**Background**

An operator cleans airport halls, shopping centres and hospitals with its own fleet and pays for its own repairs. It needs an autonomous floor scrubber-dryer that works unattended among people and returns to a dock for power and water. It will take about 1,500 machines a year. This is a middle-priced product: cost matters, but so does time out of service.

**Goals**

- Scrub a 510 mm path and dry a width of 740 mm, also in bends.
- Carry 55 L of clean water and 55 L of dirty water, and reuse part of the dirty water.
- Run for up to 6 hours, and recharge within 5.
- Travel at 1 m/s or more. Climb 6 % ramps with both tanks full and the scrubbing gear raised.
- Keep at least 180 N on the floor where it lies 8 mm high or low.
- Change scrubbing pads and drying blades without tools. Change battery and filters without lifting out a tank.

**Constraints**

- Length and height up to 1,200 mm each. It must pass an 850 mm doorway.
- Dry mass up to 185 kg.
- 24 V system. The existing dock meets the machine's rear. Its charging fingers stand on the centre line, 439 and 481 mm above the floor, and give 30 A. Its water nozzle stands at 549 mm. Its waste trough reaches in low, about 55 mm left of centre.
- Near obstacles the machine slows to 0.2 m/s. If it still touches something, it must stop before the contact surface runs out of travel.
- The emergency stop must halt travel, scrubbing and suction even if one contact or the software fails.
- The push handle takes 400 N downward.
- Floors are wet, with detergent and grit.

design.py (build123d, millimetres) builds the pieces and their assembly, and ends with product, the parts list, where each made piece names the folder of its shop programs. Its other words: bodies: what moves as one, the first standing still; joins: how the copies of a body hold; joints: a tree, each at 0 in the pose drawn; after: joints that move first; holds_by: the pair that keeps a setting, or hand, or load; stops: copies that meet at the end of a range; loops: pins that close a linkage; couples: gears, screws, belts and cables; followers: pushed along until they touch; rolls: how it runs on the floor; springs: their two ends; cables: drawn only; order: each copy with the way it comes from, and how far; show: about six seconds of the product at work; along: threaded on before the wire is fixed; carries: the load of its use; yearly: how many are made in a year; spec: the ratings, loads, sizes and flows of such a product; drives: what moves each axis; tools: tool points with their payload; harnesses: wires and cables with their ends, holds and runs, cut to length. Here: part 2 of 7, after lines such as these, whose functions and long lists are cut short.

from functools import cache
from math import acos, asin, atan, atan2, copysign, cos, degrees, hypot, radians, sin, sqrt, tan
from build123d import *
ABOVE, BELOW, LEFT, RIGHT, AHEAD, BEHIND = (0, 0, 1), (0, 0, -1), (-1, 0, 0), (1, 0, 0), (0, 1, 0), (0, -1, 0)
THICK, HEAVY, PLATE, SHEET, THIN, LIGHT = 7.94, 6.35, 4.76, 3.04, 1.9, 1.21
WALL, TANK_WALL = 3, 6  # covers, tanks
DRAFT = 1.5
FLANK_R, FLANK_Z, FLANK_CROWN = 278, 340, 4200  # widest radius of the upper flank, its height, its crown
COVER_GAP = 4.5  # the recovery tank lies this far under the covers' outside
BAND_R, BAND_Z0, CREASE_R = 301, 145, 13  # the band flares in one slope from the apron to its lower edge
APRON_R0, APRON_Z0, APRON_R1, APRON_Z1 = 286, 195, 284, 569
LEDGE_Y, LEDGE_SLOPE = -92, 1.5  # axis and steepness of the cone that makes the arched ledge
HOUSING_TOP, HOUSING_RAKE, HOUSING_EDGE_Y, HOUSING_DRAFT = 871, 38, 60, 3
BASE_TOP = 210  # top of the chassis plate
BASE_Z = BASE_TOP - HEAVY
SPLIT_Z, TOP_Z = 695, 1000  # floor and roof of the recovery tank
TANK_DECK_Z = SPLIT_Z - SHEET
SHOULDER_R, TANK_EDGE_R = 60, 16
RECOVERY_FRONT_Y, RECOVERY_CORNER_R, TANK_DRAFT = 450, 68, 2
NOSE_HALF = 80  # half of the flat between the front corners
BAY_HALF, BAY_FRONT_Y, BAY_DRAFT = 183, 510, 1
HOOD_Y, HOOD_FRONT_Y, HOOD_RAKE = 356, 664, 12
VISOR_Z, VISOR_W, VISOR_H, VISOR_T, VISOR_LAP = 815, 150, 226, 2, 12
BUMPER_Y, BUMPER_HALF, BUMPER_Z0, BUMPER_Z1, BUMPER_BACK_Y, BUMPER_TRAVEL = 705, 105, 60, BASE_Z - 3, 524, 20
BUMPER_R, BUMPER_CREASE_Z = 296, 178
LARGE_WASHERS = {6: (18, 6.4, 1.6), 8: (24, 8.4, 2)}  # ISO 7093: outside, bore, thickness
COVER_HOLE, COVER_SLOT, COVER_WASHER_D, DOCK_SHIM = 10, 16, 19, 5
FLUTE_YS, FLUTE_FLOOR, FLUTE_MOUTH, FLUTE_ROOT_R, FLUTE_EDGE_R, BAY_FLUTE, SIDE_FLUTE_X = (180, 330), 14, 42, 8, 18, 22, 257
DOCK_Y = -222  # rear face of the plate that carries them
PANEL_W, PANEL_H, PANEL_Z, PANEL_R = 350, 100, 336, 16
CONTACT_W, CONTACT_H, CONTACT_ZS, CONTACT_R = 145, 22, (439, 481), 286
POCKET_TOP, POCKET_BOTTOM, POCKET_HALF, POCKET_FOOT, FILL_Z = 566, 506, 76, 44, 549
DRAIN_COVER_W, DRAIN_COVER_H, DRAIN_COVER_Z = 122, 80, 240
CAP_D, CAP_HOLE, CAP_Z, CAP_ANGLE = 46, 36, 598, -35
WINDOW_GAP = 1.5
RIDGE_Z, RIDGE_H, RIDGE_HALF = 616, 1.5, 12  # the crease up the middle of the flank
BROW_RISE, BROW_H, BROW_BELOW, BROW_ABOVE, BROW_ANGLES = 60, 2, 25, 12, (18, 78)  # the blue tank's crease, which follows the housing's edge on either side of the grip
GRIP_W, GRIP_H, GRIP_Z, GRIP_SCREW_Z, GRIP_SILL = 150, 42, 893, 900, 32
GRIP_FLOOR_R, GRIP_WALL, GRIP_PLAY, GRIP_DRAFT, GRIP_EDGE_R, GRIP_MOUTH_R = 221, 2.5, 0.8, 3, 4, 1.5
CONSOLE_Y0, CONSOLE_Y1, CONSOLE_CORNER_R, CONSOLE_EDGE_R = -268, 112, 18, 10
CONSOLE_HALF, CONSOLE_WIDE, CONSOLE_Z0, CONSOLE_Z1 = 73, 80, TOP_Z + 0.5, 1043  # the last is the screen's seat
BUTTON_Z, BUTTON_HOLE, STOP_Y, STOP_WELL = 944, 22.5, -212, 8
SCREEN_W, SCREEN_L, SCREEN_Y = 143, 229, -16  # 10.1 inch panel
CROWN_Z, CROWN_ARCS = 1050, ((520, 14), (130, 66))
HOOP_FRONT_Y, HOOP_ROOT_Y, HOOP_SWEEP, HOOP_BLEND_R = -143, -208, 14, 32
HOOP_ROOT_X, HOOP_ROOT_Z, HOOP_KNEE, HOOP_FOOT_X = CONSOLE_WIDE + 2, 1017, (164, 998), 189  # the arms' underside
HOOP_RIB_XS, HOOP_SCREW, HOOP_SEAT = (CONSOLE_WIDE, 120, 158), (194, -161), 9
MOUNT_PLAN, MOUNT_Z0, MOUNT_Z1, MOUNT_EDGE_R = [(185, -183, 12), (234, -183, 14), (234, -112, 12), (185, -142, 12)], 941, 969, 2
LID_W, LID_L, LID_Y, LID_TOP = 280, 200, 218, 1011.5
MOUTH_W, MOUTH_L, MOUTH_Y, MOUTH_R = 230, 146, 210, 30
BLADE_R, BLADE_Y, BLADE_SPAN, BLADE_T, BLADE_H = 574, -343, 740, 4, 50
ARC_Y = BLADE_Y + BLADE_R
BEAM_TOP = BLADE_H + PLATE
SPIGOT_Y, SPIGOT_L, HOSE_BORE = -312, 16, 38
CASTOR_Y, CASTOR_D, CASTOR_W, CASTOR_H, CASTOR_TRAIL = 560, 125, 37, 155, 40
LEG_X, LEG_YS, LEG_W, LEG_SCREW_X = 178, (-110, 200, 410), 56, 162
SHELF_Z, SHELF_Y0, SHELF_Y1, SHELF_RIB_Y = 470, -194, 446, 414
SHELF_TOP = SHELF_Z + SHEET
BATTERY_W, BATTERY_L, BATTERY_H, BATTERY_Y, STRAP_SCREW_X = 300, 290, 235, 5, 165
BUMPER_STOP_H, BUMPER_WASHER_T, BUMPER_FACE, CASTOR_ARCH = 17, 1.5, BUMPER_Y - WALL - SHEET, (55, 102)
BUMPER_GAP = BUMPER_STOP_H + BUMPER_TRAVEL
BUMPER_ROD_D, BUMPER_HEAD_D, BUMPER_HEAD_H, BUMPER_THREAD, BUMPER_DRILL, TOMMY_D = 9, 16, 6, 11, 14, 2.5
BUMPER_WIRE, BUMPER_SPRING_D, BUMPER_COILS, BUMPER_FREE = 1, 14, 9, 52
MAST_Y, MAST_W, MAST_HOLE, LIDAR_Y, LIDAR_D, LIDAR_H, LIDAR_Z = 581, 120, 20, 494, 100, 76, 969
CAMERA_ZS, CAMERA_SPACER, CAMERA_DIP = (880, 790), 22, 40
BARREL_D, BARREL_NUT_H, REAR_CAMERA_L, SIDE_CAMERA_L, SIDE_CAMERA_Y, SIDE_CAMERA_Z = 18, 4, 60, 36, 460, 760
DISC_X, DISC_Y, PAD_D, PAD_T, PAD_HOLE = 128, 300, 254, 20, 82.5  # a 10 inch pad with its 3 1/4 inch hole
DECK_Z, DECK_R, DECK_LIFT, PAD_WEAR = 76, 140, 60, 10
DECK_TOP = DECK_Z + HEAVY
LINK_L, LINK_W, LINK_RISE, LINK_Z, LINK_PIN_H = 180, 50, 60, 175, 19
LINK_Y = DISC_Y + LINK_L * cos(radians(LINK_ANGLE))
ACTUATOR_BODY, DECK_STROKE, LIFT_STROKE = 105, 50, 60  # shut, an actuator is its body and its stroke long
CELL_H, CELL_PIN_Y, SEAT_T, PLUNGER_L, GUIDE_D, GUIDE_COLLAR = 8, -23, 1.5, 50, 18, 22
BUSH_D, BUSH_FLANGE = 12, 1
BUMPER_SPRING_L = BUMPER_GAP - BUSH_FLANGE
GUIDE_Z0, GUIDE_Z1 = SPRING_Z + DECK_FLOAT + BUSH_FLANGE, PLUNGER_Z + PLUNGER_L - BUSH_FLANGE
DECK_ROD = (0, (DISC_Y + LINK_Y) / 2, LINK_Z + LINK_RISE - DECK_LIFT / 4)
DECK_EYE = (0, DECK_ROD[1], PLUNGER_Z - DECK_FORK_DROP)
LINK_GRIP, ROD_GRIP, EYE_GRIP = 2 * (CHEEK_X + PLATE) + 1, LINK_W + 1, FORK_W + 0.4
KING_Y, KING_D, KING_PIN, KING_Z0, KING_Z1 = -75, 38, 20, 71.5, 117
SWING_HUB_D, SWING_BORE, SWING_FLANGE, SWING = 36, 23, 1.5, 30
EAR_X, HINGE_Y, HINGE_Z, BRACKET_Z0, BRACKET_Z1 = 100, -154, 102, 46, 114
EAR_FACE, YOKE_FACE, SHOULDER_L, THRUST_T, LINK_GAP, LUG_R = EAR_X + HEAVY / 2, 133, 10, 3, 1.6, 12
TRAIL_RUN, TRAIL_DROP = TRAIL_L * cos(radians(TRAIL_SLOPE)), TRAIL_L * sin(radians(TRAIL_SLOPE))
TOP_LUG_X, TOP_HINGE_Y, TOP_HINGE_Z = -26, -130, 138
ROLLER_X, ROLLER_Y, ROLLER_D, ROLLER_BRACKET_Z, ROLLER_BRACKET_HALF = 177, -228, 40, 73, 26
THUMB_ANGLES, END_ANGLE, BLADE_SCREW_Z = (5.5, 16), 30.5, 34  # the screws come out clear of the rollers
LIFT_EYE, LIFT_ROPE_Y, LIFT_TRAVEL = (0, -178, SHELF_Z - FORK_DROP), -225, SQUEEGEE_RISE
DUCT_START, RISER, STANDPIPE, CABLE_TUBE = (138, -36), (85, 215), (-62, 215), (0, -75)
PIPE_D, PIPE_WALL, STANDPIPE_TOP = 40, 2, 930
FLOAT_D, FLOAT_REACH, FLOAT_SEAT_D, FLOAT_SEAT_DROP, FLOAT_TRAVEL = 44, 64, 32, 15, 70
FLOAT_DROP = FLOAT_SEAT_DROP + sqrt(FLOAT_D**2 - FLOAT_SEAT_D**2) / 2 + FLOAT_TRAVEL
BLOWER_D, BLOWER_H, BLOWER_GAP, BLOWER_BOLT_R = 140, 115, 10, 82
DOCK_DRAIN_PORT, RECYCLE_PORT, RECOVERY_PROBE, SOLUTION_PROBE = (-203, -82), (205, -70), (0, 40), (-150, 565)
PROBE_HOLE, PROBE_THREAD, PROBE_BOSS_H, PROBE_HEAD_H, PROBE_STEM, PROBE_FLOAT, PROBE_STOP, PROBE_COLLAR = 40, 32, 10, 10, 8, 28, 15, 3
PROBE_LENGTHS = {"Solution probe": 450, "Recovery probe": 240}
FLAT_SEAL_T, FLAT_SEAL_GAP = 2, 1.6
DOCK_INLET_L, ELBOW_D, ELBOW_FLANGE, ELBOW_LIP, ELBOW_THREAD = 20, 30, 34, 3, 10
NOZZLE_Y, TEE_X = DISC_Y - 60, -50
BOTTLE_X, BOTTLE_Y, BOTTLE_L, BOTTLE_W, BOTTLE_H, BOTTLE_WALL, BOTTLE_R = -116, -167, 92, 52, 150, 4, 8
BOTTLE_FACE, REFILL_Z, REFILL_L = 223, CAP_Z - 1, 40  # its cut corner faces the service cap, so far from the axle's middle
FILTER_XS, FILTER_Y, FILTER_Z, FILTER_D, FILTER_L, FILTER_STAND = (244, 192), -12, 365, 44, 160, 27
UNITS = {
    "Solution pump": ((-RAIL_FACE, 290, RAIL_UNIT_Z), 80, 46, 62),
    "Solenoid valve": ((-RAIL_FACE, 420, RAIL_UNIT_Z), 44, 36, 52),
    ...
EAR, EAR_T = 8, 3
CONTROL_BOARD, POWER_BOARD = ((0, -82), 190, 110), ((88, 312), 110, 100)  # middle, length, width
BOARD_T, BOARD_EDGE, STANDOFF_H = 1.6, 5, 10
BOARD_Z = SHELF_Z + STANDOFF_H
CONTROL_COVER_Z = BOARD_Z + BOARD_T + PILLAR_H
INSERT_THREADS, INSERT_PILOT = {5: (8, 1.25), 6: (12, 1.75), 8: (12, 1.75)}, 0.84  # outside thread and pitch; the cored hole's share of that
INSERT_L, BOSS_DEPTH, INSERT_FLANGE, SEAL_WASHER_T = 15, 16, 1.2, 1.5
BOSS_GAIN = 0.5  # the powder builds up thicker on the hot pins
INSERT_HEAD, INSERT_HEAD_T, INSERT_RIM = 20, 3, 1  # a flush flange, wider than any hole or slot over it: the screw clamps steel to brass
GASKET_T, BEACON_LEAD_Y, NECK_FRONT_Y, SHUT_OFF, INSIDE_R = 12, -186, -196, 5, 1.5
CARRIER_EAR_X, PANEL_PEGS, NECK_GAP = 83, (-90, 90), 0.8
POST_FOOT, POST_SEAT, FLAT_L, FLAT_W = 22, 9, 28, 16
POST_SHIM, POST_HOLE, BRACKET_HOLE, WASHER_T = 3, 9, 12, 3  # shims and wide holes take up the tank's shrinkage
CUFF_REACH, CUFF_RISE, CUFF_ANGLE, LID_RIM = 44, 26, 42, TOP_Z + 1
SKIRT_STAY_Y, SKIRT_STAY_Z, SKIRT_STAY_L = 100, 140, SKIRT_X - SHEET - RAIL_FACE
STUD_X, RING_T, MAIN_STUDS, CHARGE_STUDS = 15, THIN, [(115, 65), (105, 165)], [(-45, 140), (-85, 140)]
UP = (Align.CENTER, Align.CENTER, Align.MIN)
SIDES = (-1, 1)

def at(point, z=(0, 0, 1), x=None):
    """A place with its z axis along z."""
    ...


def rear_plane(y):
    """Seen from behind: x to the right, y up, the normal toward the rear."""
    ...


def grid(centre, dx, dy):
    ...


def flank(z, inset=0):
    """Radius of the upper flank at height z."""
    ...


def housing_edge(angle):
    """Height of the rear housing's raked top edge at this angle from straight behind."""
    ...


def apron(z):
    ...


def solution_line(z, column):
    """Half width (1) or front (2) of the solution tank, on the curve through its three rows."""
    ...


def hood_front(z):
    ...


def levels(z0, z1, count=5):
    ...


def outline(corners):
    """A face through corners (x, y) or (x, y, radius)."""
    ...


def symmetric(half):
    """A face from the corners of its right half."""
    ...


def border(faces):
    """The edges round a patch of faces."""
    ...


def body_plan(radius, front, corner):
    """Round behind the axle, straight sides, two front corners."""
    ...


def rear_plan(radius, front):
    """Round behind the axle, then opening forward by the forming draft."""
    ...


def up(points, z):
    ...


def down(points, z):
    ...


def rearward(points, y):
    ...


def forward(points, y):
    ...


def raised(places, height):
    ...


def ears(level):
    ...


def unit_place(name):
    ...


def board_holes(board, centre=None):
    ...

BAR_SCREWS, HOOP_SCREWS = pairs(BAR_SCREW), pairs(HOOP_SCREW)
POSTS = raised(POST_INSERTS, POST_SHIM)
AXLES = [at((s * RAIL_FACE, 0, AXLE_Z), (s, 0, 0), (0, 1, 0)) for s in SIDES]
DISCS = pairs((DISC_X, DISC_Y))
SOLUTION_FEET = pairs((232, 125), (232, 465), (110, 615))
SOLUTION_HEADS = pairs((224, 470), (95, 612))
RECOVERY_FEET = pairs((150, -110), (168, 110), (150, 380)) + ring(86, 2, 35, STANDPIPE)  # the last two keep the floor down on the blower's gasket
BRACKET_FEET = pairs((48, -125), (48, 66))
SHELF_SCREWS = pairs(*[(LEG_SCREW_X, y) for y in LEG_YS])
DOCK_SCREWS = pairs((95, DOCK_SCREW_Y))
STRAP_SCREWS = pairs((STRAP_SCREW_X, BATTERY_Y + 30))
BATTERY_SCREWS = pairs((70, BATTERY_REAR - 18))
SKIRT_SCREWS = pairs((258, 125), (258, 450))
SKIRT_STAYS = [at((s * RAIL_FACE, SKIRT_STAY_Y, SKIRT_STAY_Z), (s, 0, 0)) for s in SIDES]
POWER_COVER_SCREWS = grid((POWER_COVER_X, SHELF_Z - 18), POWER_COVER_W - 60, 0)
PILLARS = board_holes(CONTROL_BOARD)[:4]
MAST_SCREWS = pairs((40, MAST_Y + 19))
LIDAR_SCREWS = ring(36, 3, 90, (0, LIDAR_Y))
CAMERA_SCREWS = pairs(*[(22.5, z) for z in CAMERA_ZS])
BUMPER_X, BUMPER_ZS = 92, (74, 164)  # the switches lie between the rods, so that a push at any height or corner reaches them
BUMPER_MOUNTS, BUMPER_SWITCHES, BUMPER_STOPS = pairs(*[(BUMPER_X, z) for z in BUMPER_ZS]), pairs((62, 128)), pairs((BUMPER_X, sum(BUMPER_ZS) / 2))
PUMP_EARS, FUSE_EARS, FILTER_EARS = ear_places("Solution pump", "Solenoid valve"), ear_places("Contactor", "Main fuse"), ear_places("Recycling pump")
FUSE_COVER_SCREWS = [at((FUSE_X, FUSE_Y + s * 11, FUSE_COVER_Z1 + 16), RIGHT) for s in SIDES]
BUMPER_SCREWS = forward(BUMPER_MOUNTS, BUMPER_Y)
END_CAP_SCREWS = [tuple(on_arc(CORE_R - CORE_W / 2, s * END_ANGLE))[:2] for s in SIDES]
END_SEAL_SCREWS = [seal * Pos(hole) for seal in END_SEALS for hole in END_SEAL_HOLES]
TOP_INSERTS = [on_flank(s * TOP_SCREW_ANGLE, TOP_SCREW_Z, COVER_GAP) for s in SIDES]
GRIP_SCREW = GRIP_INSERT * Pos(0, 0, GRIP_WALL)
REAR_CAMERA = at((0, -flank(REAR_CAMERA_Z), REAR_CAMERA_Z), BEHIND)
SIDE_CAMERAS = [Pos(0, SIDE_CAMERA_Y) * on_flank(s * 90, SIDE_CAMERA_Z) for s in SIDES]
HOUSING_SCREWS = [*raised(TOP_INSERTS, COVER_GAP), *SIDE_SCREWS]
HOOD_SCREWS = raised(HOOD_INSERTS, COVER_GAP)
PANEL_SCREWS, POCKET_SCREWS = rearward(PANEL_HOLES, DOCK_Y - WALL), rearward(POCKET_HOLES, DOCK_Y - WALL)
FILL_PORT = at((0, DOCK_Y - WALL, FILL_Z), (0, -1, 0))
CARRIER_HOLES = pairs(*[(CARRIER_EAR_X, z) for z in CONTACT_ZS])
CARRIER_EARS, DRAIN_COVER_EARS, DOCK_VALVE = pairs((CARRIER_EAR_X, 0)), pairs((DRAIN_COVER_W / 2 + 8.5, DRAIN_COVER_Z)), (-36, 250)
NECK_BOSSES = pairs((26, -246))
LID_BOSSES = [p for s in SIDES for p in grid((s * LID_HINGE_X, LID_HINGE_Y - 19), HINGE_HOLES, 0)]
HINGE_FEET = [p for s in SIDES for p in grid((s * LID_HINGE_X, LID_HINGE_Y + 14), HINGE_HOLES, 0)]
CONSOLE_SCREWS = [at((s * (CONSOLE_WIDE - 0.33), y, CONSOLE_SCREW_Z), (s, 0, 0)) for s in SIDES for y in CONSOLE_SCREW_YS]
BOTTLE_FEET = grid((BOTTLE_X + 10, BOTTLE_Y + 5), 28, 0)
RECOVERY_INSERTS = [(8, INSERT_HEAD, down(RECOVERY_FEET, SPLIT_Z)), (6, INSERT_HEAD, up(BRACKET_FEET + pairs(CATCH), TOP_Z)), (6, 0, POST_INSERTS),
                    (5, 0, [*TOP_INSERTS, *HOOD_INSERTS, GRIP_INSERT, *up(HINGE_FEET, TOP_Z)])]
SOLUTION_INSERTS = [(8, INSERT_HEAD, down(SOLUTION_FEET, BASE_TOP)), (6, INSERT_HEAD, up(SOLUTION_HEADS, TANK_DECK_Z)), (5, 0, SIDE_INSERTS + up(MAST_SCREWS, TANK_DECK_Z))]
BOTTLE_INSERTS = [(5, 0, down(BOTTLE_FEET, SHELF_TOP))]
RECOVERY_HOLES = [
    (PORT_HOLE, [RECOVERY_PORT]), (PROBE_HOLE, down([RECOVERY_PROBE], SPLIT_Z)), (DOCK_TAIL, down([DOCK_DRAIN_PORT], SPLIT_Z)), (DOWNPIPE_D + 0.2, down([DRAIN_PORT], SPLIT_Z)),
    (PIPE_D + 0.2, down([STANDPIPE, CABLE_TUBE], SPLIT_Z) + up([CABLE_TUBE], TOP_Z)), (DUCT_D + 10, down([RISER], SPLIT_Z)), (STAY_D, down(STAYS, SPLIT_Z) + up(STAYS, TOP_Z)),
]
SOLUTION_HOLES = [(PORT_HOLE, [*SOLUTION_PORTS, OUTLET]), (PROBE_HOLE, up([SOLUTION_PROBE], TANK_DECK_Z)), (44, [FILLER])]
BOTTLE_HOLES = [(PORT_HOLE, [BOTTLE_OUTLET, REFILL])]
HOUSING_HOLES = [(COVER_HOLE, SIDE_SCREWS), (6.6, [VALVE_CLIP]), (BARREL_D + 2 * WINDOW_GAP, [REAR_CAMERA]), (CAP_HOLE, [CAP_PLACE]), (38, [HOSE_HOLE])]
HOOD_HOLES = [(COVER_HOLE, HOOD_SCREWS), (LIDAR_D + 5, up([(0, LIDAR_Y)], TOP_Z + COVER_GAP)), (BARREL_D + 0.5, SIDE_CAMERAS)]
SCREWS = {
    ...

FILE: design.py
    "Beam screw": ("TAPPING 4.2x16", up(END_CAP_SCREWS, BEAM_TOP)),
    "End seal screw": ("TAPPING 4.2x19", raised(END_SEAL_SCREWS, BLADE_T)),
    "Battery screw": ("ISO4762 M6x10", up(BATTERY_SCREWS, BASE_TOP + SHEET)),
    "Strap screw": ("ISO4762 M6x8", up(STRAP_SCREWS, BASE_TOP + THIN)),
    "Base unit screw": ("ISO4762 M4x8", raised(FILTER_EARS, EAR_T)),
    "Pump screw": ("ISO4762 M4x8", raised(PUMP_EARS, EAR_T)),
    "Fuse screw": ("ISO4762 M4x8", raised(FUSE_EARS, EAR_T)),
    "Fuse cover screw": ("ISO7380 M4x8", raised(FUSE_COVER_SCREWS, THIN)),
    "Shelf screw": ("ISO7380 M6x10", up(SHELF_SCREWS, SHELF_TOP)),
    "Shelf unit screw": ("ISO4762 M4x8", up(ears(SHELF_TOP), SHELF_TOP + EAR_T)),
    "Bottle screw": ("ISO7380 M5x12", down(BOTTLE_FEET, SHELF_Z)),
    "Board screw": ("ISO7380 M3x6", up(board_holes(CONTROL_BOARD)[4:] + board_holes(POWER_BOARD), BOARD_Z + BOARD_T)),
    "Control cover screw": ("ISO7380 M3x6", up(PILLARS, CONTROL_COVER_Z + LIGHT)),
    "Power cover screw": ("ISO7380 M4x8", forward(POWER_COVER_SCREWS, SHELF_Y1 + SHEET / 2 + THIN)),
    "Dock foot screw": ("ISO4762 M5x10", up(DOCK_SCREWS, BASE_TOP + SHEET)),
    "Panel screw": ("ISO7380 M4x8", PANEL_SCREWS),
    "Pocket screw": ("ISO7380 M4x8", POCKET_SCREWS),
    "Carrier screw": ("ISO7380 M4x8", rearward(CARRIER_HOLES, DOCK_Y - 2.5)),
    "Drain cover screw": ("ISO7380 M4x8", rearward(DRAIN_COVER_EARS, DOCK_Y - 2.5)),
    "Solution tank screw": ("ISO4762 M8x20", down(SOLUTION_FEET, BASE_Z - LARGE_WASHERS[8][2])),
    "Recovery tank screw": ("ISO4762 M8x20", down(RECOVERY_FEET, TANK_DECK_Z - LARGE_WASHERS[8][2])),
    "Tank deck screw": ("ISO4762 M6x14", up(SOLUTION_HEADS, SPLIT_Z + LARGE_WASHERS[6][2])),
    "Computer screw": ("ISO4762 M4x8", up(ears(SPLIT_Z), SPLIT_Z + EAR_T)),
    "Mast screw": ("ISO4762 M5x16", up(MAST_SCREWS, SPLIT_Z + SHEET)),
    "Lidar screw": ("ISO4762 M4x10", down(LIDAR_SCREWS, LIDAR_Z - SHEET)),
    "Camera screw": ("ISO4762 M3x8", rearward(CAMERA_SCREWS[:2], MAST_Y - SHEET)),
    "Floor camera screw": ("ISO4762 M3x30", rearward(CAMERA_SCREWS[2:], MAST_Y - SHEET)),
    "Bracket screw": ("ISO7380 M6x20", up(BRACKET_FEET, TOP_Z + PLATE + WASHER_T)),
    "Post screw": ("ISO7380 M6x25", raised(POSTS, POST_SEAT + WASHER_T)),
    "Bar screw": ("ISO4762 M5x16", up(BAR_SCREWS, TOP_Z + PLATE)),
    "Hoop screw": ("TAPPING 4.2x19", down(HOOP_SCREWS, MOUNT_Z1 - HOOP_SEAT)),
    "Neck screw": ("ISO4762 M4x8", down(NECK_BOSSES, TOP_Z - WALL)),
    "Console screw": ("ISO7380 M4x8", CONSOLE_SCREWS),
    "Lid screw": ("TAPPING 3.9x13", up(LID_BOSSES, LID_TOP + 3)),
    "Hinge screw": ("ISO7380 M5x12", up(HINGE_FEET, TOP_Z + 4)),
    "Grip screw": ("ISO7380 M5x12", [GRIP_SCREW]),
    "Housing screw": ("ISO7380 M5x16", raised(HOUSING_SCREWS, SEAL_WASHER_T)),
    "Hood screw": ("ISO7380 M5x16", raised(HOOD_SCREWS, SEAL_WASHER_T)),
    "Bumper screw": ("ISO7380 M4x16", raised(BUMPER_SCREWS, BUMPER_WASHER_T)),
    "Skirt screw": ("ISO7380 M5x8", down(SKIRT_SCREWS, BASE_Z - SHEET)),
    "Skirt stay screw": ("ISO4762 M6x14", raised(SKIRT_STAYS, SKIRT_STAY_L + SHEET)),
}

# Pivots and pins
LINK_PIVOTS = [(0, LINK_Y, LINK_Z + rise) for rise in (0, LINK_RISE)]
DECK_PIVOTS = [(0, DISC_Y, LINK_Z + rise - DECK_LIFT / 2) for rise in (0, LINK_RISE)]
LINK_PINS = [at(p, (s, 0, 0), (0, s, 0)) * Pos(0, 0, 0.1 - LINK_GRIP / 2) for p, s in zip(LINK_PIVOTS + DECK_PIVOTS, (1, -1, 1, 1))]  # the second draws out away from the hose guide
ROD_PIN = at(DECK_ROD, (1, 0, 0)) * Pos(0, 0, 0.1 - ROD_GRIP / 2)
EYES = [Location(DECK_EYE, (0, 0, 180)), Location(LIFT_EYE, (0, 0, -90))]
EYE_PINS = [eye * at((0.1 - EYE_GRIP / 2, 0, 0), (1, 0, 0)) for eye in EYES]
LIFT_ROD = (0, LIFT_EYE[1], LIFT_EYE[2] - ACTUATOR_BODY - LIFT_STROKE - LIFT_TRAVEL - 2)  # the rest of its stroke pays out slack for the swing
CASTOR_AXLE = (0, CASTOR_Y - CASTOR_TRAIL, CASTOR_D / 2)
ROLLER_AXLES = [(s * ROLLER_X, ROLLER_Y, ROLLER_D / 2) for s in SIDES]
SWING_HUB = Pos(0, KING_Y, KING_Z0 + 0.1 + SWING_FLANGE)
END_PLACES = [Pos(0, ARC_Y) * Rot(0, 0, s * END_ANGLE) * Pos(0, -ARC_Y) for s in SIDES]
TRAIL_PIVOTS, TOP_PIVOTS = ([(y, z), (y - TRAIL_RUN, z - TRAIL_DROP)] for y, z in ((HINGE_Y, HINGE_Z), (TOP_HINGE_Y, TOP_HINGE_Z)))
# The faces that the links' shoulder screws seat on: bracket's ears, yoke's ears, top link's lugs
PIVOT_SEATS = ([at((s * EAR_FACE, *TRAIL_PIVOTS[0]), (s, 0, 0)) for s in SIDES] + [at((s * YOKE_FACE, *TRAIL_PIVOTS[1]), (-s, 0, 0)) for s in SIDES]
               + [at((TOP_LUG_X, *pivot), LEFT) for pivot in TOP_PIVOTS])
PIVOT_BACKS = [seat * at((0, 0, -HEAVY), BELOW) for seat in PIVOT_SEATS]
TRAIL_BUSHES = [seat * at((0, 0, LINK_GAP), BELOW) for seat in PIVOT_SEATS[:4]]
GUIDE_BUSHES = down([DECK_EYE[:2]], GUIDE_Z0) + up([DECK_EYE[:2]], GUIDE_Z1)
FLOAT_BALL = (STANDPIPE[0], STANDPIPE[1] - FLOAT_REACH, STANDPIPE_TOP - FLOAT_DROP)
CUFF_PLACE = Location((0, SPIGOT_Y, BEAM_TOP), (0, 0, CUFF_ANGLE))

# Units that have sockets
PLACES = {
    **{name: [unit_place(name)] for name in UNITS},
    "Traction motor": AXLES,
    "Brush motor": [Location((*disc, DECK_TOP), (0, 0, turn)) for disc, turn in zip(DISCS, (0, -90))],
    "Actuator": EYES[:1],
    "Squeegee actuator": EYES[1:],
    "Load cell": [Pos(0, DECK_EYE[1], SHELF_Z - CELL_H)],
    "Blower": [Pos(*STANDPIPE, TANK_DECK_Z - BLOWER_GAP)],
    "Solution probe": up([SOLUTION_PROBE], TANK_DECK_Z),
    "Recovery probe": down([RECOVERY_PROBE], SPLIT_Z),
    "Dock valve": rearward([DOCK_VALVE], DOCK_Y),
    **{name: [Pos(x, FILTER_Y - FILTER_STAND, FILTER_Z)] for name, x in zip(("Sediment filter", "Carbon filter"), FILTER_XS)},
    "Water tee": [Pos(TEE_X, NOZZLE_Y, DECK_TOP)],
    "Water nozzle": [at((s * DISC_X, NOZZLE_Y, DECK_TOP), x=(-s, 0, 0)) for s in SIDES],
    "Battery": [Pos(0, BATTERY_Y, BASE_TOP)],
    "Lidar": [Pos(0, LIDAR_Y, LIDAR_Z)],
    "Forward camera": [Pos(0, MAST_Y, CAMERA_ZS[0])],
    "Floor camera": [Pos(0, MAST_Y + CAMERA_SPACER, CAMERA_ZS[1])],
    "Rear camera": raised([REAR_CAMERA], -REAR_CAMERA_L),
    "Side camera": raised(SIDE_CAMERAS, -SIDE_CAMERA_L),
    "Touch screen": [Pos(0, SCREEN_Y, CONSOLE_Z1)],
}
BATTERY_STUDS = rearward(MAIN_STUDS + CHARGE_STUDS, -BATTERY_L / 2 - 14)  # plus, minus, charge minus, charge plus
POLES = [PLACES["Battery"][0] * stud for stud in BATTERY_STUDS]
SWITCH_STUDS = [PLACES[name][0] * Pos(s * STUD_X, 0, UNITS[name][3]) for name in ("Contactor", "Main fuse") for s in SIDES]
CONTACT_SEATS = forward([(0, z) for z in CONTACT_ZS], DOCK_Y + SHEET + 2)
DRAIN_ELBOW = [(DOCK_VALVE[0] - x, DOCK_Y + y, DOCK_VALVE[1]) for x, y in ((0, DOCK_INLET_L + FLAT_SEAL_GAP), (0, 50), (26, 50))]
PROBES = [PLACES[name][0] for name in PROBE_LENGTHS]
PROBE_FLOATS = [PROBES[0] * Pos(0, 0, PROBE_COLLAR - PROBE_LENGTHS["Solution probe"]), PROBES[1] * Pos(0, 0, -PROBE_STOP - PROBE_FLOAT)]

# Cable ties: piece, point on its face, the face's normal, the way the bundle runs. In sheet they go round a bridge between two slots
TIES = {
    "left 1": ("Shelf", (-146, 25, SHELF_TOP), ABOVE, AHEAD), "left 2": ("Shelf", (-142, 118, SHELF_TOP), ABOVE, AHEAD),
    "under 1": ("Shelf", (-100, 268, SHELF_Z), BELOW, RIGHT), "under 2": ("Shelf", (-45, 268, SHELF_Z), BELOW, RIGHT), "under 3": ("Shelf", (16, 268, SHELF_Z), BELOW, RIGHT),
    "under 4": ("Shelf", (125, 335, SHELF_Z), BELOW, (1, 1, 0)),
    "rear": ("Shelf", (135, -150, SHELF_TOP), ABOVE, BEHIND), "plus": ("Shelf", (158, 305, SHELF_TOP), ABOVE, AHEAD),
    "aux 1": ("Shelf", (146, -20, SHELF_TOP), ABOVE, BEHIND), "aux 2": ("Shelf", (156, -160, SHELF_TOP), ABOVE, BEHIND),
    **{f"{pole} {k}": ("Shelf", (*point, SHELF_Z), BELOW, AHEAD) for pole, points in (("plus", ((128, -110), (128, 10), (122, 125))), ("minus", ((107, -110), (100, 10), (52, 120)))) for k, point in enumerate(points, 1)},
    "bus 1": ("Shelf", (30, 40, SHELF_TOP), ABOVE, AHEAD), "bus 2": ("Shelf", (30, 135, SHELF_TOP), ABOVE, AHEAD), "bus 3": ("Shelf", (18, 295, SHELF_TOP), ABOVE, AHEAD),
    "dock": ("Dock plate", (104, DOCK_Y + SHEET, 404), AHEAD, BELOW),
}
# Elsewhere they go through a stuck-on mount
MOUNTS = {
    **{f"roof {k}": ((x, y, TANK_DECK_Z), BELOW, run) for k, (x, y, run) in enumerate(
        ((35, -10, AHEAD), (32, 110, AHEAD), (32, 215, AHEAD), (25, 330, AHEAD), (-75, 422, (-3, 4, 0)), (105, -5, (3, 4, 0)), (135, 130, AHEAD), (135, 270, AHEAD), (135, 410, AHEAD)), 1)},
    "nose": ((0, 575, BASE_Z), BELOW, AHEAD),
    "console": ((0, -122, TOP_Z + PLATE), ABOVE, BEHIND),
    **{f"leg {k}": ((LEG_X - SHEET / 2, LEG_YS[2], z), LEFT, BELOW) for k, z in ((1, 390), (2, 290))},
    **{f"roof {k}": ((x, y, TANK_DECK_Z), BELOW, run) for k, (x, y, run) in enumerate(((75, 20, (1, 4, 0)), (113, 165, (1, 8, 0)), (112, 400, AHEAD)), 10)},
    "side 1": ((-228, 218, BASE_Z), BELOW, (-1, 1, 0)), "side 2": ((-236, 358, BASE_Z), BELOW, AHEAD),
}


# ---------------------------------------------------------------- tanks and covers


@cache
def recovery_form(inset=0):
    with BuildPart() as form:
        for z in levels(SPLIT_Z + inset, TOP_Z - inset):
            with BuildSketch(Plane.XY.offset(z)):
                add(body_plan(flank(z, COVER_GAP + inset), RECOVERY_FRONT_Y - (z - SPLIT_Z) * tan(radians(TANK_DRAFT)) - inset, RECOVERY_CORNER_R - inset))
        loft()
        fillet(form.faces().sort_by(Axis.Z)[-1].edges(), SHOULDER_R - inset)
        fillet(form.faces().sort_by(Axis.Z)[0].edges(), TANK_EDGE_R - inset)
        for s in SIDES:
            for angle, share in zip(levels(*BROW_ANGLES, 7), (-0.2, 0.8, 1, 1, 0.9, 0.5, -0.2)):  # the crease fades out at both ends
                z = housing_edge(angle) + BROW_RISE
                with BuildSketch(Plane.XZ.rotated((0, 0, s * angle - 90))):
                    add(outline([(flank(z + dz, COVER_GAP + inset) + (share - sunk) * BROW_H, z + dz) for dz, sunk in ((-2 * BROW_BELOW, 2), (0, 0), (2 * BROW_ABOVE, 2))]))
            loft()
    return form.part


def grip_pocket(grow, edge_r, core):
    """The grip's oval, grown all round, from the tank's skin in to the face that the half section core gives."""
    with BuildPart() as pocket:
        with BuildSketch(rear_plane(-flank(GRIP_Z, COVER_GAP) - 10)):
            with Locations((0, GRIP_Z)):
                SlotOverall(GRIP_W + 2 * grow, GRIP_H + 2 * grow)
        extrude(amount=-60, taper=GRIP_DRAFT)
        add(turned(core), mode=Mode.SUBTRACT)
        fillet(border(pocket.faces().filter_by(lambda face: face.normal_at().Y > 0.3)), edge_r)
    return pocket.part


@cache
def recessed_form(inset=0):
    """The recovery tank with the recess that the grip is let into."""
    floor = GRIP_FLOOR_R - inset
    with BuildPart() as form:
        add(recovery_form(inset))
        add(grip_pocket(GRIP_PLAY + inset, GRIP_EDGE_R + inset, [(0, SPLIT_Z), (floor, SPLIT_Z), (floor, TOP_Z), (0, TOP_Z)]), mode=Mode.SUBTRACT)
        fillet(form.edges(Select.NEW), GRIP_MOUTH_R + inset / 6)
    return form.part


def insert_flange(d, top):
    """Half section of a flush flange from z = top down, tapered behind."""
    return outline([(0, top), (INSERT_HEAD / 2, top), (INSERT_HEAD / 2, -INSERT_RIM), (INSERT_THREADS[d][0] / 2, -INSERT_HEAD_T), (0, -INSERT_HEAD_T)])


def core_pin(d, head=0, wall=0):
    """Cores the hole for an insert and the seat for its flange; its end is a dome. Grown by wall, it is the boss."""
    r = INSERT_PILOT * INSERT_THREADS[d][0] / 2 + wall
    with BuildPart() as pin:
        with BuildSketch(Plane.XZ):
            with BuildLine():
                Polyline((0, -BOSS_DEPTH - r), (0, TANK_WALL), (r, TANK_WALL), (r, -BOSS_DEPTH))
                RadiusArc((r, -BOSS_DEPTH), (0, -BOSS_DEPTH - r), r)
            make_face()
            if head:
                add(insert_flange(d, TANK_WALL))
        revolve(axis=Axis.Z)
    return pin.part


def insert_rooms(inserts, wall=0):
    pins = [(core_pin(d, head, wall), places) for d, head, places in inserts]
    with BuildPart() as rooms:
        for pin, places in pins:
            with Locations(*places):
                add(pin)
    return rooms.part


def moulded_tank(form, inserts, wall=TANK_WALL):
    """An even shell whose wall runs on unbroken over the inserts."""
    with BuildPart() as room:
        add(form(wall))
        add(insert_rooms(inserts, wall + BOSS_GAIN), mode=Mode.SUBTRACT)  # bosses
        domes = room.faces().filter_by(GeomType.SPHERE).edges()
        barrels = [face for face in room.faces().filter_by(GeomType.CYLINDER) if face.bounding_box().diagonal < 3 * BOSS_DEPTH and any(edge in domes for edge in face.edges())]
        fillet([edge for face in barrels for edge in face.edges() if edge.geom_type != GeomType.LINE and edge not in domes], wall / 2 - 1)
    with BuildPart() as tank:
        add(form())
        add(room.part, mode=Mode.SUBTRACT)
        add(insert_rooms(inserts), mode=Mode.SUBTRACT)
    return tank.part


def make_recovery_tank():
    """The blue upper body. The level probe stops the blower at 55 L; the room above that parts air from water."""
    with BuildPart() as tank:
        add(moulded_tank(recessed_form, RECOVERY_INSERTS))
        with BuildSketch(Plane.XY.offset(TOP_Z)):  # mouth
            with Locations((0, MOUTH_Y)):
                RectangleRounded(MOUTH_W, MOUTH_L, MOUTH_R)
        extrude(amount=2 * TANK_WALL, both=True, mode=Mode.SUBTRACT)
        for d, places in RECOVERY_HOLES:
            with Locations(*places):
                Cylinder(d / 2, 3 * TANK_WALL, mode=Mode.SUBTRACT)
    return tank.part


def flute(wall, floor, middle, inset):
    """Corners (across, along, radius) of a groove from a wall to its floor."""
    grow = inset * tan(atan2(2 * abs(floor - wall), FLUTE_MOUTH - FLUTE_FLOOR) / 2)
    half = [(wall, FLUTE_MOUTH / 2 + grow, FLUTE_EDGE_R - inset), (floor, FLUTE_FLOOR / 2 + grow, FLUTE_ROOT_R + inset)]
    return [(across, middle + s * along, r) for s in SIDES for across, along, r in half[::-s]]


@cache
def solution_form(inset=0):
    with BuildPart() as form:
        for z in levels(BASE_TOP + inset, TANK_DECK_Z - inset):
            lean = (z - BASE_TOP) * tan(radians(BAY_DRAFT)) + inset
            half, front = solution_line(z, 1) - inset, solution_line(z, 2) - inset
            side, end = BAY_HALF + lean, BAY_FRONT_Y + lean
            bay = [(x, y, r) for y, x, r in flute(end, end + BAY_FLUTE, 0, inset)[2:]] + [(side, end, 20 + inset)] + [c for y in FLUTE_YS for c in flute(side, side + BAY_FLUTE, y, inset)][::-1]
            outer = [c for y in FLUTE_YS for c in flute(half, SIDE_FLUTE_X - lean, y, inset)]
            with BuildSketch(Plane.XY.offset(z)):
                add(symmetric([*bay, (side, lean, 24 - inset), (half, lean, 24 - inset), *outer, (half, front, half - NOSE_HALF)]))
        loft()
        for end in (0, -1):
            fillet(form.faces().sort_by(Axis.Z)[end].edges(), TANK_EDGE_R - inset)
    return form.part


def make_solution_tank():
    """The lower body: a horseshoe round the battery bay, 55 L up to its filler."""
    with BuildPart() as tank:
        add(moulded_tank(solution_form, SOLUTION_INSERTS))
        for d, places in SOLUTION_HOLES:
            with Locations(*places):
                Cylinder(d / 2, 3 * TANK_WALL, mode=Mode.SUBTRACT)
    return tank.part

def bottle_form(inset=0):
    (left, rear), _, _, (right, front) = grid((BOTTLE_X, BOTTLE_Y), BOTTLE_L - 2 * inset, BOTTLE_W - 2 * inset)
    a, face, r = radians(-CAP_ANGLE), BOTTLE_FACE - inset, BOTTLE_R + 3.5 - inset
    with BuildPart() as form:
        with BuildSketch(Plane.XY.offset(SHELF_TOP + inset)):
            add(outline([(right, rear, r), (right, front, r), (left, front, r), (left, -(face + left * sin(a)) / cos(a), r), (-(face + rear * cos(a)) / sin(a), rear, r)]))
        extrude(amount=BOTTLE_H - 2 * inset, taper=BAY_DRAFT)
        for end in (0, -1):
            fillet(form.faces().sort_by(Axis.Z)[end].edges(), BOTTLE_R - inset)
    return form.part


def make_detergent_bottle():
    """A small tank of 0.4 L, screwed to the shelf from below and refilled through the coupling behind the service cap."""
    with BuildPart() as bottle:
        add(moulded_tank(bottle_form, BOTTLE_INSERTS, BOTTLE_WALL))
        for d, places in BOTTLE_HOLES:
            with Locations(*places):
                Cylinder(d / 2, 3 * BOTTLE_WALL, mode=Mode.SUBTRACT)
    return bottle.part


def flare_rows(z, radius, inset):
    """Height and radius of the two creases of a flare that rises from z to the apron."""
    drop = inset * tan(atan((radius - APRON_R0) / (APRON_Z0 - z)) / 2)
    return (z - drop, radius - inset), (APRON_Z0 - drop, APRON_R0 - inset)


def creases(part):
    """The edges at which a cover's skin bends by 15 to 45 degrees."""
    normals = {}
    for face in part.faces():
        for edge in face.edges():
            normals.setdefault(edge, []).append(face.normal_at(edge @ 0.5))
    return [edge for edge, pair in normals.items() if 15 < pair[0].get_angle(pair[-1]) < 45]


@cache
def housing_form(inset=0):
    """Upper flank, and below the arched ledge the apron with its flared band; it runs on past the trim lines."""
    front, foot = HOUSING_EDGE_Y + 40, BAND_Z0 - 5
    foot_r = APRON_R0 + (BAND_R - APRON_R0) * (APRON_Z0 - foot) / (APRON_Z0 - BAND_Z0)
    with BuildPart() as lower:
        for z, radius in ((BAND_Z0 - 50 - inset, foot_r - inset), *flare_rows(foot, foot_r, inset), (APRON_Z1 + 60, apron(APRON_Z1 + 60) - inset)):
            with BuildSketch(Plane.XY.offset(z)):
                add(rear_plan(radius, front + inset))
        loft(ruled=True)
        ledge = APRON_R1 + LEDGE_Y - inset * hypot(1, 1 / LEDGE_SLOPE)
        for z in (0, APRON_Z1 + 50):
            with BuildSketch(Plane((0, LEDGE_Y, z))):
                add(rear_plan(ledge + (APRON_Z1 - z) / LEDGE_SLOPE, 2 * front - LEDGE_Y))
        loft(ruled=True, mode=Mode.INTERSECT)
    with BuildPart() as form:
        for z in levels(APRON_Z0 + 40, HOUSING_TOP + 50 + inset, 7):
            with BuildSketch(Plane.XY.offset(z)):
                add(rear_plan(flank(z, inset), front - 10 + inset))
        loft()
        add(lower.part)
        fillet(creases(form.part), CREASE_R - inset)
        for z, share in zip(levels(RIDGE_Z, HOUSING_TOP - 8), (-0.2, 0.7, 1, 0.7, -0.2)):  # the crease fades out at both ends
            crest = flank(z, inset) + share * RIDGE_H
            with BuildSketch(Plane.XY.offset(z)):
                add(outline([(0, -crest), (3 * RIDGE_HALF, 5 * RIDGE_H - crest), (-3 * RIDGE_HALF, 5 * RIDGE_H - crest)]))
        loft()
    return form.part


def pocket_outline(grow=0):
    return symmetric([(POCKET_FOOT + 0.6 * grow, POCKET_BOTTOM - grow, 30 + grow), (POCKET_HALF + 1.67 * grow, POCKET_TOP + grow, 7 + grow)])


def housing_windows():
    """What the router cuts out of the rear housing, seen from behind."""
    panel, cover = PANEL_W / 2 + WINDOW_GAP, DRAIN_COVER_W / 2 + WINDOW_GAP
    high = PANEL_H / 2 + 2 * WINDOW_GAP
    with BuildSketch() as windows:
        add(symmetric([(cover, DRAIN_COVER_Z - DRAIN_COVER_H / 2 - WINDOW_GAP, 7), (cover, PANEL_Z - high, 2), (panel, PANEL_Z - high, PANEL_R), (panel, PANEL_Z + high, PANEL_R)]))
        with Locations(*[(0, z) for z in CONTACT_ZS]):
            SlotOverall(CONTACT_W + 2 * WINDOW_GAP, CONTACT_H + 2 * WINDOW_GAP)
        add(pocket_outline(WINDOW_GAP))
    return windows.sketch


def housing_slots():
    """For the top screws, whose inserts stand on both tanks' heights; seen from behind."""
    with BuildSketch() as slots:
        with Locations(*[(place.position.X, place.position.Z) for place in raised(TOP_INSERTS, COVER_GAP - WALL / 2)]):
            SlotOverall(COVER_SLOT, COVER_HOLE, rotation=90)
    return slots.sketch


def make_rear_housing():
    with BuildPart() as housing:
        add(housing_form())
        add(housing_form(WALL), mode=Mode.SUBTRACT)
        with BuildSketch(Plane.YZ):  # trim lines
            add(outline([(-2 * BAND_R, BAND_Z0), (HOUSING_EDGE_Y, BAND_Z0), *[(y, HOUSING_TOP - (y + flank(HOUSING_TOP)) * tan(radians(HOUSING_RAKE))) for y in (HOUSING_EDGE_Y, -2 * BAND_R)]]))
        extrude(amount=2 * BAND_R, both=True, mode=Mode.INTERSECT)
        with BuildSketch(rear_plane(-150)):
            add(housing_windows())
            add(housing_slots())
        extrude(amount=BAND_R, mode=Mode.SUBTRACT)
        for d, places in HOUSING_HOLES:
            with Locations(*places):
                Cylinder(d / 2, 6 * WALL, mode=Mode.SUBTRACT)
    return housing.part


@cache
def hood_form(inset=0):
    with BuildPart() as form:
        for z in levels(SPLIT_Z - 15 - inset, TOP_Z + COVER_GAP - inset):
            with BuildSketch(Plane.XY.offset(z)):
                add(body_plan(flank(z, inset), hood_front(z) - inset / cos(radians(HOOD_RAKE)), flank(z, inset) - NOSE_HALF))
        loft()
        fillet(form.faces().sort_by(Axis.Z)[-1].edges(), SHOULDER_R + COVER_GAP - inset)
    return form.part


def hood_window():
    with BuildSketch() as window:
        with Locations((0, VISOR_Z)):
            RectangleRounded(VISOR_W - 2 * VISOR_LAP, VISOR_H - 2.5 * VISOR_LAP, 20)
    return window.sketch


def make_sensor_hood():
    with BuildPart() as hood:
        add(hood_form())
        add(hood_form(WALL), mode=Mode.SUBTRACT)
        with Locations((0, HOOD_Y, SPLIT_Z + 1)):
            Box(600, 400, 400, align=(Align.CENTER, Align.MIN, Align.MIN), mode=Mode.INTERSECT)
        with BuildSketch(rear_plane(HOOD_FRONT_Y + 10)):
            add(hood_window())
        extrude(amount=100, mode=Mode.SUBTRACT)
        for d, places in HOOD_HOLES:
            with Locations(*places):
                Cylinder(d / 2, 4 * WALL, mode=Mode.SUBTRACT)
    return hood.part


def make_visor():
    with BuildPart() as visor:
        with BuildSketch():
            RectangleRounded(VISOR_W, VISOR_H, 32)
        extrude(amount=VISOR_T)
    return visor.part


@cache
def bumper_form(inset=0):
    with BuildPart() as form:
        for z, radius in ((BUMPER_Z0 - 30 - inset, BUMPER_R - inset), *flare_rows(BUMPER_CREASE_Z, BUMPER_R, inset), (BASE_TOP + 35 + inset, APRON_R0 - inset)):
            with BuildSketch(Plane.XY.offset(z)):
                add(body_plan(radius, BUMPER_Y - BUMPER_R + radius, radius - BUMPER_HALF))
        loft(ruled=True)
        fillet(creases(form.part), CREASE_R - inset)
    return form.part


def make_bumper():
    with BuildPart() as bumper:
        add(bumper_form())
        add(bumper_form(WALL), mode=Mode.SUBTRACT)
        with Locations((0, BUMPER_BACK_Y, BUMPER_Z0)):
            Box(700, 300, BUMPER_Z1 - BUMPER_Z0, align=(Align.CENTER, Align.MIN, Align.MIN), mode=Mode.INTERSECT)
        with Locations(*BUMPER_SCREWS):
            Cylinder(2.5, 4 * WALL, mode=Mode.SUBTRACT)
    return bumper.part


def make_bumper_plate():
    """Backs the bumper's flat, and takes the rods, springs, stops and switches."""
    return plate(symmetric([(BUMPER_HALF, BUMPER_ZS[0] - 8, 6), (BUMPER_HALF, BUMPER_ZS[1] + 8, 6)]), 0, SHEET, (4.5, BUMPER_MOUNTS))


def bumper_rod_profile():
    """From the tip, which is z = 0, to the head."""
    r, head, seat = BUMPER_ROD_D / 2, BUMPER_HEAD_D / 2, BUMPER_GAP + HEAVY - BUSH_D / 2
    return [(r - 0.5, 0), (r, 0.5), (r, seat + r), (head, seat + head), (head, seat + head + BUMPER_HEAD_H)]


def make_bumper_rod():
    """It has 1 of play in its bush, so that a push on a corner can skew the bumper; at rest its cone centres it in the nose plate."""
    profile = bumper_rod_profile()
    with BuildPart() as rod:
        add(turned([(0, BUMPER_DRILL + 1), (1.65, BUMPER_DRILL), (1.65, BUMPER_THREAD), (2, BUMPER_THREAD), (2, 0), *profile, (0, profile[-1][1])]))
        with Locations(at((0, 0, profile[-1][1] - BUMPER_HEAD_H / 2), RIGHT)):  # a pin holds it here while its screw is tightened
            Cylinder(TOMMY_D / 2, 2 * BUMPER_HEAD_D, mode=Mode.SUBTRACT)
    return rod.part


def make_bumper_spring():
    return tube(BUMPER_SPRING_D, BUMPER_SPRING_D - 2 * BUMPER_WIRE, BUMPER_SPRING_L)


# ---------------------------------------------------------------- rear fittings


def apron_form(inset=0):
    with BuildPart() as form:
        with Locations(Location((0, 0, BAND_Z0), (0, 0, 90))):
            Cone(apron(BAND_Z0) - inset, apron(SPLIT_Z) - inset, SPLIT_Z - BAND_Z0, align=UP)
    return form.part


def panel_form(inset=0):
    with BuildPart() as form:
        with BuildSketch(rear_plane(DOCK_Y - inset)):
            with Locations((0, PANEL_Z)):
                RectangleRounded(PANEL_W - 2 * inset, PANEL_H - 2 * inset, PANEL_R - inset)
        extrude(amount=80, taper=-DRAFT)
        sill, rise = PANEL_Z - PANEL_H / 2, 1.41 * inset  # the sill slopes, so that water runs out
        with BuildSketch(Plane.YZ):
            add(outline([(DOCK_Y + 1, sill + 15 + rise), (DOCK_Y - 24 - rise, sill - 10), (DOCK_Y + 1, sill - 10)]))
        extrude(amount=PANEL_W, both=True, mode=Mode.SUBTRACT)
        fillet(form.faces().sort_by(Axis.Y)[-1].edges().sort_by(Axis.Z)[0], 8 - inset)
        fillet(border(form.faces().filter_by(lambda face: face.normal_at().Y > 0.3)), INSIDE_R + WALL - inset)
    return form.part


def panel_pegs():
    with BuildPart() as pegs:
        with Locations(*forward([(x, PANEL_Z) for x in PANEL_PEGS], DOCK_Y)):
            Cone(2, 1.9, SHEET, align=UP)
    return pegs.part


def make_rear_panel():
    with BuildPart() as panel:
        add(panel_form())
        add(panel_form(WALL), mode=Mode.SUBTRACT)
        add(apron_form(-1), mode=Mode.INTERSECT)
        with Locations(*PANEL_SCREWS):
            Cone(2.15, 2.35, 3 * WALL, mode=Mode.SUBTRACT)
        add(panel_pegs())
    return panel.part


def pocket_form(inset=0):
    with BuildPart() as form:
        for y, grow in ((DOCK_Y - inset, -2), (DOCK_Y - 75, 0.4)):
            with BuildSketch(rear_plane(y)):
                add(pocket_outline(grow - inset))
        loft(ruled=True)
        fillet(form.faces().sort_by(Axis.Y)[-1].edges(), INSIDE_R if inset else WALL)
    return form.part


def make_dock_pocket():
    """Leads the dock's water nozzle to the fill port; the shelf catches its drips."""
    with BuildPart() as rooms:
        add(pocket_form(WALL))
        with BuildSketch(rear_plane(DOCK_Y - 1)):
            with Locations((0, (POCKET_TOP + POCKET_BOTTOM) / 2)):
                Rectangle(2 * POCKET_HALF, 3)
        extrude(amount=80, taper=0.6, mode=Mode.SUBTRACT)
        shelf = rooms.faces().sort_by(lambda face: abs(face.center().Z - (POCKET_TOP + POCKET_BOTTOM) / 2))[:2]
        fillet(border(shelf).filter_by_position(Axis.Y, DOCK_Y - 70, DOCK_Y), 0.8)
    with BuildPart() as pocket:
        add(pocket_form())
        add(rooms.part, mode=Mode.SUBTRACT)
        add(apron_form(-1), mode=Mode.INTERSECT)
        with Locations(*POCKET_SCREWS):
            Cone(2.15, 2.35, 3 * WALL, mode=Mode.SUBTRACT)
        with Locations(FILL_PORT):
            Cone(7.15, 7.35, 3 * WALL, mode=Mode.SUBTRACT)
    return pocket.part


def carrier_form(inset=0):
    depth = CONTACT_R + DOCK_Y
    grow = 2 * depth * tan(radians(DRAFT)) - 2 * inset
    with BuildPart() as form:
        with BuildSketch(rear_plane(DOCK_Y)):
            SlotOverall(CONTACT_W + grow, CONTACT_H + grow)
        extrude(amount=depth + 1, taper=DRAFT)
        Cylinder(CONTACT_R - inset, 60, mode=Mode.INTERSECT)
        if inset:
            fillet(form.faces().sort_by(Axis.Y)[0].edges(), INSIDE_R)
    return form.part


def screw_ears(holes):
    with BuildPart() as lugs:
        with BuildSketch(rear_plane(DOCK_Y)):
            with Locations(*[(x - 2 * x / abs(x), z) for x, z in holes]):
                RectangleRounded(17, 12, 2)
            with Locations(*holes):
                Circle(2.25, mode=Mode.SUBTRACT)
        extrude(amount=2.5)
    return lugs.part


def make_contact_carrier():
    with BuildPart() as carrier:
        add(carrier_form())
        add(carrier_form(2.5), mode=Mode.SUBTRACT)
        add(screw_ears(CARRIER_EARS))
        with Locations(at((0, -CONTACT_R, 0), (0, 1, 0))):
            Cylinder(4.25, 10, mode=Mode.SUBTRACT)
    return carrier.part


def make_charge_contact():
    with BuildPart() as contact:
        with BuildSketch():
            Circle(CONTACT_R + THIN)
            Circle(CONTACT_R, mode=Mode.SUBTRACT)
        extrude(amount=CONTACT_H, both=True)
        end = sqrt(CONTACT_R**2 - (CONTACT_W / 2) ** 2)
        for share in (0.9, 1.1):  # its edges stand square to the curve
            with BuildSketch(rear_plane(-end * share)):
                SlotOverall(CONTACT_W * share, CONTACT_H)
        loft(ruled=True, mode=Mode.INTERSECT)
    return contact.part


def drain_cover_form(inset=0):
    with BuildPart() as form:
        with BuildSketch(rear_plane(DOCK_Y)):
            with Locations((0, DRAIN_COVER_Z)):
                RectangleRounded(DRAIN_COVER_W - 2 * inset, DRAIN_COVER_H - 2 * inset, 7 - inset)
        extrude(amount=75, taper=1)
        add(apron_form(inset), mode=Mode.INTERSECT)
        if inset:
            fillet(form.faces().sort_by(Axis.Y)[0].edges(), INSIDE_R)
    return form.part


def spout_notch():
    with BuildPart() as notch:
        with BuildSketch(rear_plane(DOCK_Y)):
            with Locations((-DRAIN_COVER_W / 2, DRAIN_COVER_Z - DRAIN_COVER_H / 2)):
                Rectangle(73, 67)
        extrude(amount=44, taper=3.5)
    return notch.part


def make_drain_cover():
    """Stands over the dock drain valve."""
    with BuildPart() as cover:
        add(drain_cover_form())
        add(drain_cover_form(2.5), mode=Mode.SUBTRACT)
        add(screw_ears(DRAIN_COVER_EARS))
        add(spout_notch(), mode=Mode.SUBTRACT)
    return cover.part


def make_service_cap():
    """Snaps into the housing over the detergent bottle's refill coupling, and peels off by its tab."""
    neck = CAP_HOLE / 2 - 0.2
    with BuildPart() as cap:
        with BuildSketch(Plane.XZ):
            add(outline([(0, 0), (neck - 1.5, 0), (neck - 1.5, -7), (neck - 0.5, -7), (neck + 0.6, -5), (neck, -3.7), (neck, 0), (CAP_D / 2, 0), (CAP_D / 2 - 0.3, 2.6, 1.5), (0, 2.6)]))
        revolve(axis=Axis.Z)
        with BuildSketch():  # tab
            with Locations((-CAP_D / 2, 0)):
                RectangleRounded(18, 14, 5)
        extrude(amount=1.6, taper=3)
    return cap.part


def grip_form(inset=0):
    """A finger pocket, whose sill slopes down to the housing's top edge."""
    floor, knee = GRIP_FLOOR_R + inset, GRIP_Z - 3 + inset * tan(radians(GRIP_SILL / 2))
    return grip_pocket(-inset, GRIP_EDGE_R - inset, [(0, knee - 22), (floor + 22 * tan(radians(GRIP_SILL)), knee - 22), (floor, knee, 12 - inset), (floor, TOP_Z), (0, TOP_Z)])


def grip_skin(inset=0):
    """What lies inside the tank's skin at the grip's height."""
    low, high = GRIP_Z - 1.5 * GRIP_H, GRIP_Z + 1.5 * GRIP_H
    radius, lean = flank(GRIP_Z, COVER_GAP + inset), (high - GRIP_Z) * (GRIP_Z - FLANK_Z) / FLANK_CROWN
    return turned([(0, low), (radius + lean, low), (radius - lean, high), (0, high)])


def make_tank_grip():
    """It lies in the tank's recess, its rim flush with the skin."""
    with BuildPart() as grip:
        add(grip_form())
        add(grip_form(GRIP_WALL), mode=Mode.SUBTRACT)
        add(grip_skin(), mode=Mode.INTERSECT)
        with Locations(GRIP_SCREW):
            Cylinder(3, 10, mode=Mode.SUBTRACT)
    return grip.part


# ---------------------------------------------------------------- console and handle


@cache
def console_form(inset=0):
    """The console, crowned, with the hoop's arms flowing out of its top; it runs on below its rim."""
    foot, reach = MOUNT_Z0, 240
    with BuildPart() as form:
        with BuildSketch(Plane.XY.offset(foot)):
            add(symmetric([(CONSOLE_HALF, CONSOLE_Y0, CONSOLE_CORNER_R), (CONSOLE_HALF, HOOP_ROOT_Y, HOOP_BLEND_R), (reach, HOOP_ROOT_Y + (reach - CONSOLE_HALF) * tan(radians(HOOP_SWEEP)), 8),
                           (reach, HOOP_FRONT_Y, 8), (CONSOLE_WIDE, HOOP_FRONT_Y, HOOP_BLEND_R), (CONSOLE_WIDE, CONSOLE_Y1, CONSOLE_CORNER_R)]))
            offset(amount=(CONSOLE_Z0 - foot) * tan(radians(DRAFT)) - inset)
        extrude(amount=CROWN_Z + 5 - foot, taper=DRAFT)
        with BuildSketch(Plane.XZ):
            with BuildLine():
                (crown_r, crown), (shoulder_r, shoulder) = CROWN_ARCS
                top = CenterArc((0, CROWN_Z - crown_r), crown_r - inset, 90 - crown, 2 * crown)
                Line(JernArc(top @ 1, top % 1, shoulder_r - inset, shoulder) @ 1, JernArc(top @ 0, -(top % 0), shoulder_r - inset, -shoulder) @ 1)
            make_face()
        extrude(amount=BAND_R, both=True, mode=Mode.INTERSECT)
        fillet(border(form.faces().filter_by(GeomType.CYLINDER)).filter_by_position(Axis.Z, foot + 1, CROWN_Z + 1), CONSOLE_EDGE_R - inset)
        floor, rim = CONSOLE_Z1 - STOP_WELL - inset, 24 + 0.41 * inset
        with Locations((0, STOP_Y)):  # dish round the stop button
            add(turned([(0, floor), (rim, floor, 3 + inset), (rim + 20, floor + 20), (0, floor + 20)]), mode=Mode.SUBTRACT)
        fillet(form.edges(Select.NEW), 2 * WALL - inset)
        with BuildPart(mode=Mode.SUBTRACT) as seat:  # the screen lies sunk in the crown
            with BuildSketch(Plane((0, SCREEN_Y, CONSOLE_Z1 - inset))):
                RectangleRounded(SCREEN_W + 3 + 4 * inset, SCREEN_L + 3 + 2 * inset, 6.5 + inset)
            extrude(amount=15, taper=-10)
            fillet(seat.faces().sort_by(Axis.Z)[0].edges(), INSIDE_R + inset)
        if inset:
            fillet(form.edges(Select.NEW), INSIDE_R)
    return form.part


def under_console():
    """All that lies below the rim of console and hoop."""
    half = [(HOOP_ROOT_X, CONSOLE_Z0), (HOOP_ROOT_X + 2, HOOP_ROOT_Z, 5), (*HOOP_KNEE, 70), (HOOP_FOOT_X, MOUNT_Z1), (BAND_R, MOUNT_Z1), (BAND_R, HOUSING_TOP)]
    with BuildPart() as under:
        with BuildSketch(Plane.XZ):
            add(symmetric(half))
        extrude(amount=400, both=True)
    return under.part
